**Background**

Building managers keep a spare key beside locked plant rooms, valves and panels. In an emergency anyone must be able to take it, and it must be plain afterwards that it has been used. We need a wall-mounted emergency key box with a window that is broken to reach the key. Key holders also open the box for routine checks without breaking anything.

**Goals**

- Show up to three bunches of keys, 5 N each and up to 100 mm long.
- Give a clear opening of at least 65 x 100 mm once the window is broken.
- Include a breaking tool that lifts out with less than 2 N, reaches every part of the window and cannot be carried off.
- Let a caretaker fit a new pane with one common hand tool. Any local glazier must be able to cut it, to within 1 mm.
- Open at least 120 degrees for key holders, who get two keys.

**Constraints**

- Size over everything that projects: 200 wide, 210 high, 60 mm deep. Empty mass: 1.1 kg at most, for light partition walls.
- The shut door holds against a 100 N pull at the window's edge and moves no more than 1 mm when rattled.
- A key snatched downwards with 50 N must not bend its support.
- Fixed by four No. 8 screws. Dry indoor use, red. No security, fire or weather rating is sought.
- 4,000 a year, at a works cost of about €15.
- The maker is a sheet metal works that builds key cabinets. It has no press that can draw a panel of this size, and hand dressing of visible welds is its bottleneck.

## Design

**What the brief comes down to**

Three loads matter: 100 N on the locked door, 50 N on one hook, and a hand blow on the glass. Much of the layout follows from the tool, which must be in reach, captive and out of the way.

**1. The breaking tool hangs inside, through the top**

A hammer on the front needs about 20 mm. The lock head already brings the depth to 53.5 mm, so the box would pass 60 mm. On the side a hammer fits the width, but it needs a bracket and gets knocked. I hang a steel striker, 8 mm thick and 100 mm long, through a 13 mm hole in the top. Its 20 mm ring rests on the hole's rim and gives a finger hold.

A chain runs from the ring through a second hole, and a second 20 mm ring inside stops it. That hole is 7.5 mm and a link is 5.6 mm long outside, so no link can wedge across it. The chain draws out 268 mm. With the striker square to the glass at the window's farthest corner, its ring is 100 mm in front of the door and 140 mm below the top, or √(100² + 140²) = 172 mm from the top's front edge. The chain's hole is 40 mm behind that edge and 91 mm to the side, so this corner takes √((40 + 172)² + 91²), about 230 mm. The middle takes about 180 mm.

**2. Annealed glass, held so that it can be changed**

Toughened glass cannot be cut after treatment, so a local glazier could not trim it. Acrylic bends under a blow. I choose 2 mm annealed float glass, 90 x 125 mm, behind a 72 x 111 mm window. It overlaps the edges by 9 mm at the sides and 7 mm at top and bottom. The price is sharp fragments, just where a hurried hand reaches in. A 120 x 20 mm label under the window therefore tells the user to knock the leftover glass inward all round with the striker before reaching in. That this clears 65 x 100 mm must be tested before release. Some risk of cuts stays, as the stubs behind the window's edge are sharp. This is open: the buyer must say whether it may stay or the edge needs a guard, which isn't in the model yet.

A sponge channel surrounds the glass, and four equal clips press it by 0.5 mm. Two clips are welded, at the sill and on the lock side. The opposite two sit on M4 studs, and their slots give 1.25 mm of travel each way for glass cut over or under. The clips' feet bear on the door, so the nuts do not load the glass.

**3. A bent band and a back, rather than a welded tray**

A one-piece tray with four walls has four open corners to weld and dress, 16,000 a year. I bend the top and side walls as one band, so the top corners are plain bends. The back and floor are a second piece, whose 12 mm laps are spot welded inside the band.

The sheet is 1 mm DC01. The panels measure about 90,000 mm², or 0.71 kg; the rest adds about 0.2 kg. Sheet of 1.5 mm would add 0.36 kg and break the 1.1 kg limit.

The door is a folded tray with 15 mm skirts. Its four corners are welded and dressed, because they are in full view and drawing is not open to us. That still puts 16,000 corners a year through the works' bottleneck; the hours must be worked out before release.

**4. The hinge goes outside**

With a hidden pin 2 mm inside the wall's face, the skirt would meet the rim after about 14 degrees, since the seam is only 0.5 mm. A stock piano hinge outside the right wall adds 4.2 mm of width and lets the door swing to the building's wall. Its leaf is 12.5 mm wide and fits on the skirt's flat.

**5. Lock, cam and keeper share out 1.1 mm**

A stock 19 x 16 mm cam lock suits the cost and comes with two keys. Its body puts the cam's seat 16 mm behind the door's face. A keeper flange level with the case's rim would have its back at 16.5 mm. The cam would foul it by 0.5 mm, and I want 0.6 mm of play for coats and scatter.

- The keeper stands 0.6 mm before the rim, and the door's skirt seats on its bend. The full 1.1 mm there would hold the door 0.3 mm open.
- A joggle sets the cam's arm back the other 0.5 mm.

The cam overlaps the keeper by 6 mm. The 100 N pull acts 112 mm from the hinge pin and the keeper's edge is 162 mm from it, so the cam takes about 70 N. At the square hole the section is 12.8 x 2 mm. With the load at the tip, 70 x 24.4 / 8.5 = 200 MPa. That rules out DC01, so the cam is S355. One corner is bent back to draw in a door that is not quite shut.

**6. Hooks for a snatched key**

Each hook is 3 x 2 mm. With 50 N against the upturned tip, the lever is at most 9 mm: 50 x 9 / 2 = 225 MPa. The tight bend raises this to 270 MPa on its inside, plus 8 MPa direct. S355 carries this, and the hooks share their sheet with the cam. The hooks' seats are 125 mm up, which leaves about 120 mm above the chain on the floor.

**Making, at 4,000 a year**

- Back, shell and door: laser cut, deburred by machine and bent on the brake, so no large tools. Deburring costs one more pass each, but hands go through the window and powder does not blunt a burr. Bends share a 1 mm inside radius.
- Hook strip and cam: laser cut, then formed on the multi-slide, with 3 mm inside radii in 2 mm sheet.
- Pane clips: 16,000 a year and all alike, which pays for a progressive die.
- Stop washer: laser cut, zinc plated like the cam.
- Striker: turned from 8 mm bright bar, cross drilled, nickel-chrome plated.
- Rings: two close turns of stainless spring wire.
- Red powder, about 70 microns, on case, door, hinge, hook strip and clips, after welding.
- Bought: lock with nut and keys, label, hinge, rivets, glass, channel, studs, nuts, chain, cam screw and lock washer.

**Assembly**

1. Spot weld the hook strip to the back, then the shell over the back's laps.
2. Weld the door's corners; add two clips, two studs and the pinned hinge.
3. Coat case, door and loose clips, with the studs capped.
4. Stick the label under the window. Fit the lock and nut, then stop washer, cam, lock washer and screw.
5. Put the channel round the glass, slide it under the welded clips, and screw on the other two.
6. Hook the locked door behind the keeper and set three rivets from outside.
7. Drop in the striker, join it to the chain with its ring, feed the chain in, then unlock the door and add the end ring inside.

**Check against the brief**

- Size: met, 174 x 187 x 53.5 mm over hinge, ring and lock head, within 200 x 210 x 60 mm.
- Mass: met, about 0.9 of 1.1 kg.
- Keys: length and load met, about 120 mm of hanging room for 100 mm, and hooks that hold 50 N for 5 N. Whether all three bunches show is open: the hooks are 20 mm apart, so wide bunches overlap, and the buyer must give their width.
- Opening: the door's window is large enough for 65 x 100 mm, 72 x 111 mm with 7 mm corner radii; clearing the broken glass out of it is to be tested. The left hook is only 3.5 mm inside the window's edge.
- Tool: reach met, 230 of 268 mm, though that leaves only about 40 mm of backswing at the farthest corner. The striker weighs about 0.4 N of the 2 N allowed; drag, free running of the chain, the end ring's hold against a jerk and breaking the glass are to be tested.
- Trace of use: met, short of prying, a hand reaches the keys only through broken glass or the unlocked door.
- New pane: met, one 7 mm spanner and 1.25 mm of slot travel.
- Door angle: met, about 187 degrees on the wall for 120. Two keys: met.
- 100 N pull: to be tested. The cam has margin, but the 1 mm keeper and door also carry the load.
- Rattle: 0.8 mm bare and about 0.5 mm coated at nominal sizes. Scatter of skirt, keeper and lock and the hinge's play come on top; the sum must be worked out against the 1 mm limit, and tested.
- 50 N snatch: the hook holds, at 278 MPa against 355 MPa; its spot welds are to be tested.
- Wall screws: met, four 4.5 mm holes.
- Colour and indoor use: met, red powder and plated parts.
- Cost: not costed; parts and hours must be summed against €15 before release. Stock lock, hinge and glass, one clip for four places and a case without corner welds serve it.

Weak spots I accept: the seam can be pried, since no security rating is asked. The striker hangs 3.6 mm from the cam screw, because a full hand's length of bar does not fit above the lock.

design.py (build123d, millimetres) builds the pieces and their assembly, and ends with product, the parts list, where each made piece names the folder of its shop programs. Its other words: bodies: what moves as one, the first standing still; joins: how the copies of a body hold; joints: a tree, each at 0 in the pose drawn; after: joints that move first; holds_by: the pair that keeps a setting, or hand, or load; stops: copies that meet at the end of a range; order: each copy with the way it comes from, and how far; show: about six seconds of the product at work; stands: false if it is held, hung or bolted down; mounted: what a wall, door or bench holds; set: formed after fitting; slack: loose by nature, but captive; beside: lies by the product; in_place: wound, tied or threaded where it sits; carries: the load of its use; yearly: how many are made in a year; spec: the ratings, loads, sizes and flows of such a product.

FILE: design.py
"""Emergency key box: a steel wall case with a glazed door, a cam lock and a chained striker."""
from math import cos, radians, sin, sqrt, tan

from build123d import *


# Case
W, H, D = 170, 169, 51
T, R = 1, 1  # sheet and inside bend radius
RO = R + T
SKIRT, SEAM = 15, 0.5
RIM = SKIRT + SEAM  # door face to the rim of the case
WALL = D - RIM
WALL_FOOT = 1.5  # the side walls end on the floor's bends
CORNER_GAP, CORNER_R = 0.2, 1  # the door's corners are folded to a hairline, welded shut and dressed round
LAP, LAP_NOTCH = 12, (16, 6)  # spot welded flanges of the back, and the notch for the chain
KEEPER, KEEPER_RELIEF = 10, 4  # return flange that the cam turns behind
MOUNT_D, MOUNT_PITCH = 4.5, (108, 111)  # for No. 8 wall screws

# Window
WINDOW, WINDOW_R, WINDOW_X = (72, 111), 7, 11
LABEL, LABEL_R, LABEL_T, LABEL_Z = (120, 20), 2, 0.2, 15.5  # on the flat of the door's face, under the window
PANE_W, PANE_H, PANE_T = 90, 125, 2
CHANNEL_T, CHANNEL_LAP, SQUEEZE = 1.5, 4, 0.5  # sponge channel round the pane's edge, and how far the clips press it
GLAZED_W, GLAZED_H, GLAZED_T = (size + 2 * CHANNEL_T for size in (PANE_W, PANE_H, PANE_T))
CLIP_W, CLIP_LIP, CLIP_X = 26, 8, 12  # the sill's clip stands right of the window's middle
CLIP_Z, CLIP_STEP, CLIP_FOOT = 30, GLAZED_T - SQUEEZE, 17  # the side clips stand clear of the lock nut
SLOT, SLOT_AT = (8, 6), 11  # round the stud's flange, with travel for a pane that is cut 1 over or under
STUD_D, STUD_L, STUD_FLANGE = 4, 8, (5.5, 0.8)
CLIP_NUT_AF, CLIP_NUT_H, CLIP_NUT_FLANGE = 7, 4.5, (10, 1)
WELDED_CLIPS = [Pos(CLIP_X, GLAZED_H / 2) * Rot(0, 0, -90), Pos(-GLAZED_W / 2, -CLIP_Z)]  # at the sill, and above the lock
SCREWED_CLIPS = [Rot(0, 0, 180) * at for at in WELDED_CLIPS]  # opposite them

# Hooks
HOOKS, HOOK_PITCH, HOOK_W = 3, 20, 3
HOOK_Z, HOOK_OUT = 14, 10
HOOK_T, HOOK_BEND_R, HOOK_TIP, HOOK_R = 2, 3, 8, 1.2
STRIP_W, STRIP_H, STRIP_Z = 64, 10, 110

# Stock piano hinge, 25 open: welded to the door with its pin in, powder coated all over with it, and riveted to the case
HINGE_L, KNUCKLES, KNUCKLE_PLAY = 140, 5, 0.3  # knuckles on each leaf
KNUCKLE_PITCH = HINGE_L / KNUCKLES
KNUCKLE_GAP = KNUCKLE_PITCH / 2 + KNUCKLE_PLAY
LEAF_W, CURL, PIN_D = 12.5, 270, 2
CURL_R = PIN_D / 2 + 0.1
KNUCKLE_R = CURL_R + T
KNUCKLE_ROOM = KNUCKLE_R + 0.4
HINGE_X, HINGE_Y = W / 2 + KNUCKLE_R, SKIRT + SEAM / 2
RIVETS, RIVET_PITCH, RIVET_AT, RIVET_HOLE_D = 3, 56, 7.5, 3.5  # the holes have room for the coat
RIVET_D, RIVET_HEAD, RIVET_TAIL = 3.2, (6.5, 0.8), (4.5, 3)
RIVET_ZS = [(i - (RIVETS - 1) / 2) * RIVET_PITCH for i in range(RIVETS)]
OPEN = 188  # the door's leaf meets the rivets' heads; once mounted, the building's wall stops the door first, at 187

# Cam lock: standard 19 x 16 double-D body, 16 long from under the head to the cam
LOCK_X, HEAD_D, HEAD_H, PLUG_FACE_D = -53, 22, 2.5, 16
HEAD_BEVEL, KEYWAY, KEYWAY_EYE = (2.4, 1.8), (1.8, 9.4), 4
LOCK_D, LOCK_FLATS, LOCK_L, LOCK_PLAY = 19, 16, 16, 0.4
PLUG_D, PLUG_L, PLUG_FACE_T, DRIVE, DRIVE_PLAY = 12.5, LOCK_L - T, 1.5, 7, 0.2
NUT_AF, NUT_H = 22, 3
TURN, LUG_ANGLE, STOP_D, STOP_ROOT_D = 90, 30, 18, 13
CAM_T, CAM_W, CAM_REACH, CAM_R = 2, 20, 28, 5
RAMP_L, RAMP_ANGLE, RAMP_SKEW, RAMP_R = 8, 7, 45, 3  # the cam's leading corner is bent back, and draws the door shut
CAM_OFFSET, JOGGLE_AT, JOGGLE_ANGLE = 0.5, 8, 10  # the cam's arm is set back to suit the keeper's depth
JOGGLE_RUN = CAM_OFFSET / tan(radians(JOGGLE_ANGLE))
SCREW_D, SCREW_L, WASHER_D, WASHER_BORE, WASHER_T = 4, 8, 10.2, 4.1, 1
DRIVE_END = LOCK_L + CAM_T - 0.3  # short of the cam's back, so that the screw clamps the cam
KEY_T, BLADE_L, BLADE_W, BOW_D = 1.6, 12, 8, 20
RAMP_LINE = Pos(CAM_R - CAM_REACH, CAM_W / 2 - CAM_R) * Rot(0, 0, RAMP_SKEW) * Pos(0, CAM_R - RAMP_L)
CAM_PLAY = 0.6  # behind the keeper: room for the coats, and for the scatter of skirt, keeper and lock
KEEPER_OUT = RIM + T + CAM_PLAY - LOCK_L - CAM_OFFSET  # the keeper stands before the rim, so that the door's skirt seats on its bend

# Striker, rings and chain
STRIKER_X, STRIKER_Y, SEAT_D = -44, 27, 13
CHAIN_HOLE_Y, CHAIN_HOLE_D = 39.5, 7.5  # wider than a link is long, so that none can wedge across it
STRIKER_D, STRIKER_CHAMFER = 8, 0.5
STRIKER_L, POINT_L, POINT_D, EYE_D, EYE_AT = 100, 6, 1, 3.5, 4.5
RING_D, RING_WIRE = 20, 1.2
RING_R = (RING_D - RING_WIRE) / 2
LINK_L, LINK_W, LINK_WIRE = 4, 2.6, 0.8  # inside length and width, and wire
HANGING, LYING = 42, 26  # links that hang in the case, and that lie on its floor
LINK_SLOPE, LINK_SEAT, EYE_SEAT = 29, 1, 0.2  # how the first link and the striker hang on the ring
SWIVEL = 34  # the hanging link at which the drawn chain twists and bends toward the pane
RING_Z = H + sqrt(RING_D**2 - SEAT_D**2) / 2  # the ring rests on the hole's rim
LINK_REACH = RING_R - LINK_SEAT + LINK_L + LINK_WIRE / 2
CHAIN_Y = STRIKER_Y + LINK_REACH * cos(radians(LINK_SLOPE))
CHAIN_TOP = RING_Z - LINK_REACH * sin(radians(LINK_SLOPE)) + LINK_WIRE / 2
SWIVEL_Z = CHAIN_TOP - SWIVEL * LINK_L
TAIL_Z = CHAIN_TOP - HANGING * LINK_L + LINK_WIRE / 2  # where the chain turns onto the floor
TAIL_L = LINK_REACH + (LYING - 1) * LINK_L  # from there to the middle of the end ring
LIFT = H + LINK_L / 2 - SWIVEL_Z  # striker and swivel link stand clear of the top
END_RING_Z = H - T - sqrt(RING_D**2 / 4 - (CHAIN_HOLE_D / 2 - CHAIN_HOLE_Y + CHAIN_Y) ** 2)  # stopped under the hole's rim
DRAW = END_RING_Z + TAIL_L - TAIL_Z

ON_PLANE = (Align.CENTER, Align.CENTER, Align.MIN)
FROM_EDGE = (Align.CENTER, Align.MIN)


def bent(corners, t=T, r=R):
    """Section of a bent sheet, from the corners of its middle line."""
    with BuildSketch() as section:
        with BuildLine():
            FilletPolyline(corners, radius=r + t / 2)
        trace(line_width=t)
    return section.sketch


def double_d(play=0):
    """Section of the standard cam lock body, or its hole."""
    with BuildSketch() as section:
        Circle((LOCK_D + play) / 2)
        Rectangle(LOCK_FLATS + play, HEAD_D, mode=Mode.INTERSECT)
    return section.sketch


def stop_sector(root_d, start, end):
    """Part of the stop washer's rim between two angles."""
    with BuildSketch() as sector:
        Polygon((0, 0), *[Vector(STOP_D, 0).rotate(Axis.Z, a) for a in (start, (start + end) / 2, end)], align=None)
        Circle(STOP_D / 2, mode=Mode.INTERSECT)
        Circle(root_d / 2, mode=Mode.SUBTRACT)
    return sector.sketch


def make_shell():
    """Top and side walls in one band; the origin lies under the middle of the rim."""
    side, top = (W - T) / 2, H - T / 2
    with BuildPart() as shell:
        with BuildSketch(Plane.XZ):
            add(bent([(-side, WALL_FOOT), (-side, top), (side, top), (side, WALL_FOOT)]))
        extrude(amount=WALL, dir=(0, 1, 0))
        with Locations((-W / 2, 0, 0)):
            Box(2 * KEEPER_RELIEF, 2 * RO, H, align=ON_PLANE, mode=Mode.SUBTRACT)
        with BuildSketch(Plane.XY.offset(WALL_FOOT)):
            add(bent([(-side, WALL), (-side, T / 2 - KEEPER_OUT), (KEEPER - W / 2, T / 2 - KEEPER_OUT)]))
        extrude(amount=H - RO - WALL_FOOT, dir=(0, 0, 1))
        for y, d in ((STRIKER_Y, SEAT_D), (CHAIN_HOLE_Y, CHAIN_HOLE_D)):
            with Locations((STRIKER_X, y - RIM, H)):
                Hole(d / 2)
        with Locations(*[Plane.YZ.offset(W / 2) * Pos(HINGE_Y + RIVET_AT - RIM, H / 2 + z) for z in RIVET_ZS]):
            Hole(RIVET_HOLE_D / 2, T)
    return shell.part


def make_back():
    """Back and floor, with laps that fit inside the shell; z points away from the wall."""
    side, top = W / 2 - 1.5 * T, H - 1.5 * T
    with BuildPart() as back:
        with BuildSketch(Plane.YZ):
            add(bent([(T / 2, WALL), (T / 2, T / 2), (top, T / 2), (top, LAP)]))
        extrude(amount=W / 2 - T - RO, both=True)
        with BuildSketch(Plane.XZ.offset(-LAP - T)):  # side laps of the back
            add(bent([(-side, LAP), (-side, T / 2), (side, T / 2), (side, LAP)]))
        extrude(amount=H - 2 * T - RO - LAP, dir=(0, 1, 0))
        with BuildSketch(Plane.XY.offset(RO + T)):  # side laps of the floor
            add(bent([(-side, LAP), (-side, T / 2), (side, T / 2), (side, LAP)]))
        extrude(amount=WALL - 2 * RO - T, dir=(0, 0, 1))
        with Locations((STRIKER_X, top, LAP)):
            Box(LAP_NOTCH[0], T, 2 * LAP_NOTCH[1], mode=Mode.SUBTRACT)
        with Locations((0, H / 2, T)), GridLocations(*MOUNT_PITCH, 2, 2):
            Hole(MOUNT_D / 2)
    return back.part


def make_door():
    """A folded tray; the origin is the middle of its face, and z points into the case."""
    with BuildPart() as door:
        Box(W, H, SKIRT, align=ON_PLANE)
        fillet(door.edges().group_by(Axis.Z)[0], RO)
        with BuildPart(Plane.XY.offset(T), mode=Mode.SUBTRACT) as room:
            Box(W - 2 * T, H - 2 * T, SKIRT, align=ON_PLANE)
            fillet(room.edges().group_by(Axis.Z)[0], R)
        with BuildSketch():
            RectangleRounded(W, H, CORNER_R)
        extrude(amount=SKIRT, mode=Mode.INTERSECT)
        with Locations((0, 0, T)), GridLocations(W - T, H - 2 * T - CORNER_GAP, 2, 2):  # the seams, without their weld metal
            Box(T, CORNER_GAP, SKIRT, align=ON_PLANE, mode=Mode.SUBTRACT)
        with BuildSketch():
            with Locations((WINDOW_X, 0)):
                RectangleRounded(*WINDOW, WINDOW_R)
            with Locations((LOCK_X, 0)):
                add(double_d(LOCK_PLAY))
        extrude(amount=T, mode=Mode.SUBTRACT)
    return door.part


def make_label():
    """Its back sticks to the door's face at z = 0."""
    with BuildPart() as label:
        with BuildSketch():
            RectangleRounded(*LABEL, LABEL_R)
        extrude(amount=-LABEL_T)
    return label.part


def make_door_leaf():
    """The hinge's plain leaf; the pin lies along z."""
    mid = CURL_R + T / 2
    with BuildPart() as leaf:
        with BuildSketch():
            with BuildLine():
                Line((-mid, LEAF_W), (-mid, 0))
                CenterArc((0, 0), mid, 180, CURL)
            trace(line_width=T)
        extrude(amount=HINGE_L / 2, both=True)
        with Locations(*[(0, 0, (i + 0.75) * KNUCKLE_PITCH - HINGE_L / 2) for i in range(KNUCKLES)]):
            Box(2 * KNUCKLE_ROOM, 2 * KNUCKLE_ROOM, KNUCKLE_GAP, mode=Mode.SUBTRACT)
    return leaf.part


def make_hinge_leaf():
    """The hinge's punched leaf."""
    with BuildPart() as leaf:
        add(make_door_leaf())
        with Locations(*[Plane.YZ * Pos(RIVET_AT, z) for z in RIVET_ZS]):
            Hole(RIVET_HOLE_D / 2)
    return leaf.part


def make_hinge_pin():
    with BuildPart() as pin:  # it comes staked in the hinge
        Cylinder(PIN_D / 2, HINGE_L)
    return pin.part


def make_rivet():
    """As set through leaf and wall; the head bears on z = 0."""
    with BuildPart() as rivet:
        Cylinder(RIVET_HEAD[0] / 2, RIVET_HEAD[1], align=ON_PLANE)
        fillet(rivet.edges().sort_by(Axis.Z)[-1], 0.6)
        with Locations(Plane.YX):
            Cylinder(RIVET_D / 2, 2 * T, align=ON_PLANE)
        with Locations(Plane.YX.offset(2 * T)):
            Cylinder(RIVET_TAIL[0] / 2, RIVET_TAIL[1], align=ON_PLANE)
    return rivet.part


def make_hook_strip():
    """The origin is the middle of the lower edge; z points away from the wall."""
    mid, out = HOOK_T / 2, HOOK_OUT + HOOK_T / 2
    with BuildPart() as strip:
        with BuildSketch(*[Plane.YZ.offset((i - (HOOKS - 1) / 2) * HOOK_PITCH) for i in range(HOOKS)]):
            add(bent([(0, mid), (HOOK_Z, mid), (HOOK_Z, out), (HOOK_Z + HOOK_TIP, out)], HOOK_T, HOOK_BEND_R))
        extrude(amount=HOOK_W / 2, both=True)
        with BuildSketch():
            RectangleRounded(STRIP_W, STRIP_H, HOOK_R, align=FROM_EDGE)
        extrude(amount=HOOK_T)
        fillet(strip.edges().filter_by(Axis.Z).group_by(Axis.Y)[-1], HOOK_R)
    return strip.part


def make_pane_clip():
    """The channel's back lies at x = 0, the door at z = 0."""
    mid = T / 2
    with BuildPart() as clip:
        with BuildSketch(Plane.XZ):
            add(bent([(-CLIP_FOOT, mid), (-mid, mid), (-mid, CLIP_STEP + mid), (CLIP_LIP, CLIP_STEP + mid)]))
        extrude(amount=CLIP_W / 2, both=True)
        with BuildSketch(), Locations((-SLOT_AT, 0)):
            SlotOverall(*SLOT)
        extrude(amount=T, mode=Mode.SUBTRACT)
    return clip.part


def make_weld_stud():
    with BuildPart() as stud:  # ISO 13918 PT
        Cylinder(STUD_D / 2, STUD_L, align=ON_PLANE)
        Cylinder(STUD_FLANGE[0] / 2, STUD_FLANGE[1], align=ON_PLANE)
    return stud.part


def make_clip_nut():
    with BuildPart() as nut:
        with BuildSketch():
            RegularPolygon(CLIP_NUT_AF / 2, 6, major_radius=False)
        extrude(amount=CLIP_NUT_H)
        Cylinder(CLIP_NUT_FLANGE[0] / 2, CLIP_NUT_FLANGE[1], align=ON_PLANE)
        Hole(STUD_D / 2)
    return nut.part


def make_pane():
    with BuildPart() as pane:
        Box(PANE_W, PANE_H, PANE_T, align=ON_PLANE)
    return pane.part


def make_glazing_channel():
    """One length, notched at the corners and pushed onto the pane's edge; drawn at its free size."""
    with BuildPart() as channel:
        with BuildSketch():
            RectangleRounded(GLAZED_W, GLAZED_H, CHANNEL_T)
            Rectangle(PANE_W - 2 * CHANNEL_LAP, PANE_H - 2 * CHANNEL_LAP, mode=Mode.SUBTRACT)
        extrude(amount=GLAZED_T)
        fillet(channel.faces().sort_by(Axis.Z)[-1].outer_wire().edges(), R)
        with Locations((0, 0, CHANNEL_T)):
            Box(PANE_W, PANE_H, PANE_T, align=ON_PLANE, mode=Mode.SUBTRACT)
    return channel.part


def make_lock_housing():
    """The head bears on z = 0."""
    with BuildPart() as housing:
        with BuildSketch():
            Circle(HEAD_D / 2)
        extrude(amount=-HEAD_H)
        chamfer(housing.edges().sort_by(Axis.Z)[0], *HEAD_BEVEL, reference=housing.faces().sort_by(Axis.Z)[0])
        extrude(double_d(), amount=PLUG_L - 0.1)
        extrude(stop_sector(STOP_ROOT_D + 1, TURN - LUG_ANGLE / 2, TURN + LUG_ANGLE / 2), amount=LOCK_L - 0.2)
        with Locations(Plane.YX.offset(HEAD_H)):
            CounterBoreHole(PLUG_D / 2 + 0.05, PLUG_FACE_D / 2 + 0.15, PLUG_FACE_T)
    return housing.part


def make_lock_plug():
    """Wafers, springs and retainer are inside the bought lock."""
    with BuildPart() as plug:
        with Locations((0, 0, -HEAD_H)):
            Cylinder(PLUG_FACE_D / 2, PLUG_FACE_T, align=ON_PLANE)
            Cylinder(PLUG_D / 2, HEAD_H + PLUG_L, align=ON_PLANE)
        fillet(plug.edges().sort_by(Axis.Z)[0], 0.4)
        with BuildSketch():
            RectangleRounded(DRIVE, DRIVE, 0.8)
        extrude(amount=DRIVE_END)
        with BuildSketch(Plane.XY.offset(-HEAD_H)):
            Rectangle(*KEYWAY)
            Circle(KEYWAY_EYE / 2)
        extrude(amount=BLADE_L, mode=Mode.SUBTRACT)
        with Locations((0, 0, DRIVE_END)):
            Hole(SCREW_D / 2, SCREW_L)
    return plug.part


def make_lock_nut():
    with BuildPart() as nut:
        with BuildSketch():
            RegularPolygon(NUT_AF / 2, 6, major_radius=False, rotation=30)
            Circle(LOCK_D / 2, mode=Mode.SUBTRACT)
        extrude(amount=NUT_H)
    return nut.part


def make_stop_washer():
    """The ends of its notch meet the housing's lug a quarter turn apart."""
    with BuildPart() as washer:
        with BuildSketch():
            Circle(STOP_D / 2)
            add(stop_sector(STOP_ROOT_D, -LUG_ANGLE / 2, TURN + LUG_ANGLE / 2), mode=Mode.SUBTRACT)
            Rectangle(DRIVE + DRIVE_PLAY, DRIVE + DRIVE_PLAY, mode=Mode.SUBTRACT)
        extrude(amount=T)
    return washer.part


def cam_outline():
    with BuildSketch() as outline:
        Rectangle(CAM_REACH, CAM_W, align=(Align.MAX, Align.CENTER))
        fillet(outline.vertices().group_by(Axis.X)[0], CAM_R)
        Circle(CAM_W / 2)
        Rectangle(DRIVE + DRIVE_PLAY, DRIVE + DRIVE_PLAY, mode=Mode.SUBTRACT)
    return outline.sketch


def make_cam():
    mid, far = CAM_T / 2, 2 * CAM_W
    arm, knee = mid + CAM_OFFSET, -JOGGLE_AT - JOGGLE_RUN
    with BuildPart() as cam:
        with BuildSketch(Plane(RAMP_LINE * Plane.YZ.location)):
            add(bent([(-far, arm), (0, arm), (far, arm + far * tan(radians(RAMP_ANGLE)))], CAM_T, RAMP_R))
        extrude(amount=far, both=True)
        split(bisect_by=Plane.YZ.offset(knee - CAM_T), keep=Keep.BOTTOM)
        with BuildSketch(Plane.XZ):
            add(bent([(CAM_W, mid), (-JOGGLE_AT, mid), (knee, arm), (knee - CAM_T, arm)], CAM_T, RAMP_R))
        extrude(amount=CAM_W / 2, both=True)
        extrude(cam_outline(), amount=2 * CAM_T, mode=Mode.INTERSECT)
    return cam.part


def make_lock_washer():
    with BuildPart() as washer:  # a ribbed conical washer, drawn pressed flat
        Cylinder(WASHER_D / 2, WASHER_T, align=ON_PLANE)
        Hole(WASHER_BORE / 2)
    return washer.part


def make_cam_screw():
    with BuildPart() as screw:  # ISO 7045 M4
        Cylinder(4, 3.1, align=ON_PLANE)
        fillet(screw.edges().sort_by(Axis.Z)[-1], 1.5)
        with Locations((0, 0, -SCREW_L)):
            Cylinder(SCREW_D / 2, SCREW_L, align=ON_PLANE)
        with Locations((0, 0, 1.2)), PolarLocations(0, 2, angular_range=180):
            Box(4.4, 1, 2, align=ON_PLANE, mode=Mode.SUBTRACT)
    return screw.part


def make_key():
    with BuildPart() as key:
        with BuildSketch():
            Circle(BOW_D / 2)
            Rectangle(BLADE_W, BOW_D / 2 + BLADE_L, align=FROM_EDGE)
            with Locations((0, BOW_D / 2 + BLADE_L - 4)), GridLocations(BLADE_W, 2, 2, 5):
                RegularPolygon(0.9, 4, mode=Mode.SUBTRACT)
            with Locations((0, -BOW_D / 4)):
                Circle(2, mode=Mode.SUBTRACT)
        extrude(amount=KEY_T)
    return key.part


def make_striker():
    """The origin is the middle of the top; the point hangs down."""
    r = STRIKER_D / 2
    with BuildPart() as striker:
        with BuildSketch(Plane.XZ):
            Polygon((0, 0), (0, -STRIKER_L), (POINT_D / 2, -STRIKER_L), (r, POINT_L - STRIKER_L), (r, 0), align=None)
        revolve(axis=Axis.Z)
        chamfer(striker.edges().sort_by(Axis.Z)[-1], STRIKER_CHAMFER)
        with Locations(Plane.XZ * Pos(0, -EYE_AT)):
            Hole(EYE_D / 2)
    return striker.part


def make_ring():
    with BuildPart() as ring:  # a split ring's two close turns, without their crossover
        with BuildSketch(Plane.XZ), Locations((RING_R, 0)), GridLocations(0, 0.95 * RING_WIRE, 1, 2):
            Circle(RING_WIRE / 2)
        revolve(axis=Axis.Z)
    return ring.part


def make_chain_link():
    with BuildPart() as link:
        with BuildSketch(mode=Mode.PRIVATE) as oval:
            SlotOverall(LINK_L + LINK_WIRE, LINK_W + LINK_WIRE)
        path = oval.wire()
        with BuildSketch(Plane(path @ 0, z_dir=path % 0)):
            Circle(LINK_WIRE / 2)
        sweep(path=path)
    return link.part

if __name__ == "__main__":
    clip, ring, link, key = make_pane_clip(), make_ring(), make_chain_link(), make_key()
    stud, clip_nut, rivet = make_weld_stud(), make_clip_nut(), make_rivet()
    at_wall = Location((0, D, 0), (90, 0, 0))
    at_door = Location((0, 0, H / 2), (-90, 0, 0))
    at_hinge = Location((HINGE_X, HINGE_Y, H / 2))
    at_pane = at_door * Pos(WINDOW_X, 0, T)
    at_studs = [at_pane * at * Pos(-SLOT_AT, 0) for at in SCREWED_CLIPS]
    at_lock = at_door * Pos(LOCK_X, 0, 0)
    at_ring = Location((STRIKER_X, STRIKER_Y, RING_Z))
    at_tail = Location((STRIKER_X, CHAIN_Y, TAIL_Z))
    upright = Rot(0, -90, 0)
    chain = [at_ring * Rot(-LINK_SLOPE, 0, 90) * Pos(RING_R - LINK_SEAT + LINK_L / 2, 0),
             *[Pos(STRIKER_X, CHAIN_Y, CHAIN_TOP - (i + 0.5) * LINK_L) * upright * Rot(90 * i, 0, 0) for i in range(HANGING)],
             *[at_tail * Pos(LINK_WIRE / 2 + (i + 0.5) * LINK_L, 0) * Rot(90 * i, 0, 0) for i in range(LYING)]]
    assembly = Compound(children=[
        at_wall * make_back(),  # Back-1
        Pos(0, RIM, 0) * make_shell(),  # Shell-1
        at_wall * Pos(0, STRIP_Z, T) * make_hook_strip(),  # Hook strip-1
        at_hinge * make_hinge_leaf(),  # Hinge leaf-1
        at_hinge * Rot(180, 0, 0) * make_door_leaf(),  # Door leaf-1
        at_hinge * make_hinge_pin(),  # Hinge pin-1
        *[at_hinge * Pos(-CURL_R, RIVET_AT, z) * Rot(0, 90, 0) * rivet for z in RIVET_ZS],  # Rivet
        at_door * make_door(),  # Door-1
        at_door * Pos(WINDOW_X, H / 2 - LABEL_Z, 0) * make_label(),  # Label-1
        *[at_pane * at * clip for at in WELDED_CLIPS + SCREWED_CLIPS],  # Pane clip
        *[at * stud for at in at_studs],  # Weld stud
        *[at * Pos(0, 0, T) * clip_nut for at in at_studs],  # Clip nut
        at_pane * make_glazing_channel(),  # Glazing channel-1
        at_pane * Pos(0, 0, CHANNEL_T) * make_pane(),  # Pane-1
        at_lock * make_lock_housing(),  # Lock housing-1
        at_lock * make_lock_plug(),  # Lock plug-1
        at_lock * Pos(0, 0, T) * make_lock_nut(),  # Lock nut-1
        at_lock * Pos(0, 0, PLUG_L) * make_stop_washer(),  # Stop washer-1
        at_lock * Pos(0, 0, LOCK_L) * make_cam(),  # Cam-1
        at_lock * Pos(0, 0, LOCK_L + CAM_T) * make_lock_washer(),  # Lock washer-1
        at_lock * Pos(0, 0, LOCK_L + CAM_T + WASHER_T) * make_cam_screw(),  # Cam screw-1
        at_ring * Pos(0, 0, EYE_AT - EYE_SEAT - RING_R) * make_striker(),  # Striker-1
        at_ring * upright * ring,  # Ring-1
        at_tail * Pos(TAIL_L, 0) * ring,  # Ring-2
        *[at * link for at in chain],  # Chain link
        *[Pos(x, D + BOW_D, 0) * key for x in (30, 55)],  # Key
    ])

RED = "#b00810 paint"
CAM_LOCK = "wafer cam lock 19 x 16 mm, M19x1, quarter turn"
HINGE = f"steel piano hinge {2 * LEAF_W:g} x {T} x {HINGE_L}, {PIN_D} mm pin, one leaf punched"
links = [f"Chain link-{i + 1}" for i in range(1 + HANGING + LYING)]
upper, lower, tail = ["Ring-1", *links[:SWIVEL]], links[SWIVEL + 1:-LYING], [*links[-LYING:], "Ring-2"]
rivets = [f"Rivet-{i + 1}" for i in range(RIVETS)]
welded_clips, screwed_clips = ["Pane clip-1", "Pane clip-2"], ["Pane clip-3", "Pane clip-4"]
studs, clip_nuts = ["Weld stud-1", "Weld stud-2"], ["Clip nut-1", "Clip nut-2"]
product = {
    "name": "Emergency key box",
    "yearly": 4000,
    "pieces": {
        "Back": {"folder": "back", "material": "steel DC01", "finish": RED},
        "Shell": {"folder": "shell", "material": "steel DC01", "finish": RED},
        "Door": {"folder": "door", "material": "steel DC01", "finish": RED},
        "Hook strip": {"folder": "hook_strip", "material": "structural steel S355", "finish": RED},
        "Pane clip": {"folder": "pane_clip", "material": "steel DC01", "finish": RED},
        "Stop washer": {"folder": "stop_washer", "material": "steel DC01", "finish": "zinc steel"},
        "Cam": {"folder": "cam", "material": "structural steel S355", "finish": "zinc steel"},
        "Striker": {"folder": "striker", "material": "free-cutting steel 11SMnPb30", "finish": "chrome"},
        "Ring": {"folder": "ring", "material": "stainless spring steel 301", "finish": "stainless steel"},
        "Hinge leaf": {"bought": HINGE, "material": "steel", "finish": RED},
        "Door leaf": {"bought": HINGE, "material": "steel", "finish": RED},
        "Hinge pin": {"bought": HINGE, "material": "steel", "finish": RED},
        "Rivet": {"bought": f"blind rivet ISO 15979 {RIVET_D} x 6", "material": "steel", "finish": "zinc steel", "set": True},
        "Pane": {"bought": f"annealed float glass {PANE_W} x {PANE_H} x {PANE_T}, edges arrised", "material": "glass", "finish": "clear"},
        "Glazing channel": {"bought": f"EPDM sponge U-channel for {PANE_T} mm glass, cut to length", "material": "foam", "finish": "black rubber"},
        "Label": {"bought": f"printed self-adhesive label {LABEL[0]} x {LABEL[1]}: knock leftover glass inward all round with the striker before reaching in",
                  "material": "PVC", "finish": "#f4f4f0 paint"},
        "Weld stud": {"bought": f"weld stud ISO 13918 PT M{STUD_D}x{STUD_L}", "material": "steel", "finish": "steel",
                      "threads": [{"male": True, "d": STUD_D, "pitch": 0.7, "from": [0, 0, STUD_FLANGE[1]], "to": [0, 0, STUD_L]}]},
        "Clip nut": {"bought": f"serrated flange nut M{STUD_D}", "material": "steel", "finish": "zinc steel",
                     "threads": [{"male": False, "d": STUD_D, "pitch": 0.7, "from": [0, 0, 0], "to": [0, 0, CLIP_NUT_H]}]},
        "Lock housing": {"bought": CAM_LOCK, "material": "zinc", "finish": "chrome",
                         "threads": [{"male": True, "d": LOCK_D, "pitch": 1, "from": [0, 0, 0], "to": [0, 0, PLUG_L]}]},
        "Lock plug": {"bought": CAM_LOCK, "material": "zinc", "finish": "chrome",
                      "threads": [{"male": False, "d": SCREW_D, "pitch": 0.7, "from": [0, 0, DRIVE_END], "to": [0, 0, DRIVE_END - SCREW_L]}]},
        "Lock nut": {"bought": "jam nut M19x1, 22 across flats", "material": "steel", "finish": "zinc steel",
                     "threads": [{"male": False, "d": LOCK_D, "pitch": 1, "from": [0, 0, 0], "to": [0, 0, NUT_H]}]},
        "Lock washer": {"bought": "ribbed lock washer NF E 25-511 M, M4", "material": "steel", "finish": "zinc steel"},
        "Cam screw": {"bought": "ISO7045 M4x8"},
        "Key": {"bought": "cut key, supplied with the cam lock", "material": "brass", "finish": "chrome"},
        "Chain link": {"bought": f"welded oval link chain, {LINK_WIRE} mm plated wire, {LINK_L} mm pitch", "material": "steel", "finish": "chrome"},
    },
    "bodies": {
        "case": ["Back-1", "Shell-1", "Hook strip-1", "Hinge leaf-1", "Hinge pin-1", *rivets],
        "door": ["Door-1", "Door leaf-1", *welded_clips, *screwed_clips, *studs, *clip_nuts, "Glazing channel-1", "Pane-1",
                 "Lock housing-1", "Lock nut-1", "Label-1"],
        "plug": ["Lock plug-1", "Stop washer-1", "Cam-1", "Lock washer-1", "Cam screw-1"],
        "chain tail": tail,
        "lower chain": lower,
        "twisted link": [links[SWIVEL]],
        "upper chain": upper,
        "striker": ["Striker-1"],
    },
    "joins": [
        ["Shell-1", "Back-1", "weld"],  # sheet on sheet is spot welded
        ["Hook strip-1", "Back-1", "weld"],
        ["Door leaf-1", "Door-1", "weld"],
        *[[name, "Door-1", "weld"] for name in welded_clips],
        *[[name, "Door-1", "weld"] for name in studs],  # by capacitor discharge, which leaves the door's face unmarked
        ["Label-1", "Door-1", "glue"],
        *[[name, "Shell-1", "stake"] for name in rivets],
        *[[a, b, "linked"] for run in (upper, lower, tail) for a, b in zip(run, run[1:])],
    ],
    "joints": [
        {"name": "door", "type": "hinge", "on": "case", "moves": "door", "at": [HINGE_X, HINGE_Y, H / 2], "axis": [0, 0, 1],
         "range": [0, OPEN], "after": {"lock": TURN}},
        {"name": "lock", "type": "hinge", "on": "door", "moves": "plug", "at": [LOCK_X, 0, H / 2], "axis": [0, 1, 0],
         "range": [0, TURN]},
        {"name": "draw", "type": "slide", "on": "case", "moves": "lower chain", "at": [STRIKER_X, CHAIN_Y, H], "axis": [0, 0, 1],
         "range": [0, DRAW], "after": {"tail": 90}, "slack": True, "holds_by": "hand"},
        {"name": "tail", "type": "hinge", "on": "lower chain", "moves": "chain tail", "axis": [0, 1, 0],
         "at": [STRIKER_X, CHAIN_Y, TAIL_Z], "slack": True},
        {"name": "twist", "type": "hinge", "on": "lower chain", "moves": "twisted link", "axis": [0, 0, 1],
         "at": [STRIKER_X, CHAIN_Y, SWIVEL_Z], "after": {"draw": LIFT}, "slack": True},
        {"name": "bend", "type": "hinge", "on": "twisted link", "moves": "upper chain", "axis": [1, 0, 0],
         "at": [STRIKER_X, CHAIN_Y, SWIVEL_Z + LINK_L + LINK_WIRE / 2], "after": {"draw": LIFT}, "slack": True},
        {"name": "strike", "type": "hinge", "on": "upper chain", "moves": "striker", "at": [STRIKER_X, STRIKER_Y, RING_Z], "axis": [-1, 0, 0],
         "range": [0, 90], "after": {"draw": LIFT}, "slack": True},
    ],
    "stops": [
        {"joint": "door", "at": 0, "between": ["Door-1", "Shell-1"]},
        {"joint": "door", "at": OPEN, "between": ["Door leaf-1", "Rivet-2"]},
        {"joint": "lock", "at": 0, "between": ["Stop washer-1", "Lock housing-1"]},
        {"joint": "lock", "at": TURN, "between": ["Stop washer-1", "Lock housing-1"]},
        {"joint": "draw", "at": 0, "between": ["Ring-1", "Shell-1"]},
        {"joint": "draw", "at": DRAW, "between": ["Ring-2", "Shell-1"]},
    ],
    "order": [
        {"put": ["Back-1"]},
        {"put": ["Hook strip-1"], "from": [0, -1, 0], "travel": 50},
        {"put": ["Shell-1"], "from": [0, -1, 0], "travel": 50},
        {"group": "door", "steps": [
            {"put": ["Door-1"]},
            {"put": welded_clips + studs, "from": [0, 1, 0], "travel": 30},
            {"put": ["Hinge leaf-1", "Door leaf-1", "Hinge pin-1"], "from": [1, 0, 0], "travel": 20},
            # The door is coated before label, lock and glass are fitted
            {"put": ["Label-1"], "from": [0, -1, 0], "travel": 30},
            {"put": ["Lock housing-1", "Lock plug-1"], "from": [0, -1, 0], "travel": 30},
            *[{"put": [name], "from": [0, 1, 0], "travel": 30} for name in ("Lock nut-1", "Stop washer-1", "Cam-1", "Lock washer-1", "Cam screw-1")],
            # A spare pane goes in the same way: past the lock, with only the two screwed clips off
            {"group": "glass", "steps": [{"put": ["Pane-1"]}, {"put": ["Glazing channel-1"], "in_place": "wound"}]},
            {"put": ["@glass"], "path": [[CLIP_LIP, 0, CLIP_LIP], [0, 30, 0]]},
            *[{"put": names, "from": [0, 1, 0], "travel": 30} for names in (screwed_clips, clip_nuts)]]},
        # The locked door is hooked behind the keeper, and riveted from outside
        {"put": ["@door"], "path": [[0, -CAM_PLAY, 0], [KEEPER, 0, 0], [0, -40, 0]]},
        {"put": rivets, "from": [1, 0, 0], "travel": 20},
        {"put": ["Striker-1"], "from": [0, 0, 1], "travel": 110},
        {"put": ["Ring-1"], "in_place": "opened"},
        *[{"put": [name], "in_place": "threaded"} for name in links],  # the chain goes in as one bought length
        {"put": ["Ring-2"], "in_place": "opened"},
        {"put": ["Key-1", "Key-2"], "from": [0, 0, 1], "travel": 20},
    ],
    "show": [
        {"move": {"lock": TURN}, "seconds": 0.5},
        {"move": {"door": 120}, "seconds": 1.2},
        {"move": {"door": 0}, "seconds": 1},
        {"move": {"lock": 0}, "seconds": 0.4},
        {"move": {"draw": STRIKER_L, "tail": 45}, "seconds": 0.7, "steady": True},
        {"move": {"draw": LIFT, "tail": 90}, "seconds": 0.3, "steady": True},
        {"move": {"twist": 45, "bend": 90, "strike": 70}, "seconds": 1.2},
        {"move": {"strike": 35}, "seconds": 0.3},
        {"move": {"strike": 70}, "seconds": 0.4},
    ],
    "carries": [{"on": ["Hook strip-1"], "newtons": 15}],
    "stands": False,
    "mounted": ["Back-1"],  # by four No. 8 screws that the installer chooses for the wall
    "beside": ["Key-1", "Key-2"],
    "spec": {"grams": 860, "loads": [
        {"on": "Door-1", "newtons": 100, "way": [0, -1, 0], "at": [WINDOW_X - WINDOW[0] / 2, T, H / 2]},  # a pull on the locked door
        {"on": "Hook strip-1", "newtons": 50, "way": [0, 0, -1], "at": [0, D - T - HOOK_T - HOOK_OUT / 2, STRIP_Z + HOOK_Z]},  # a snatched key
    ]},
}
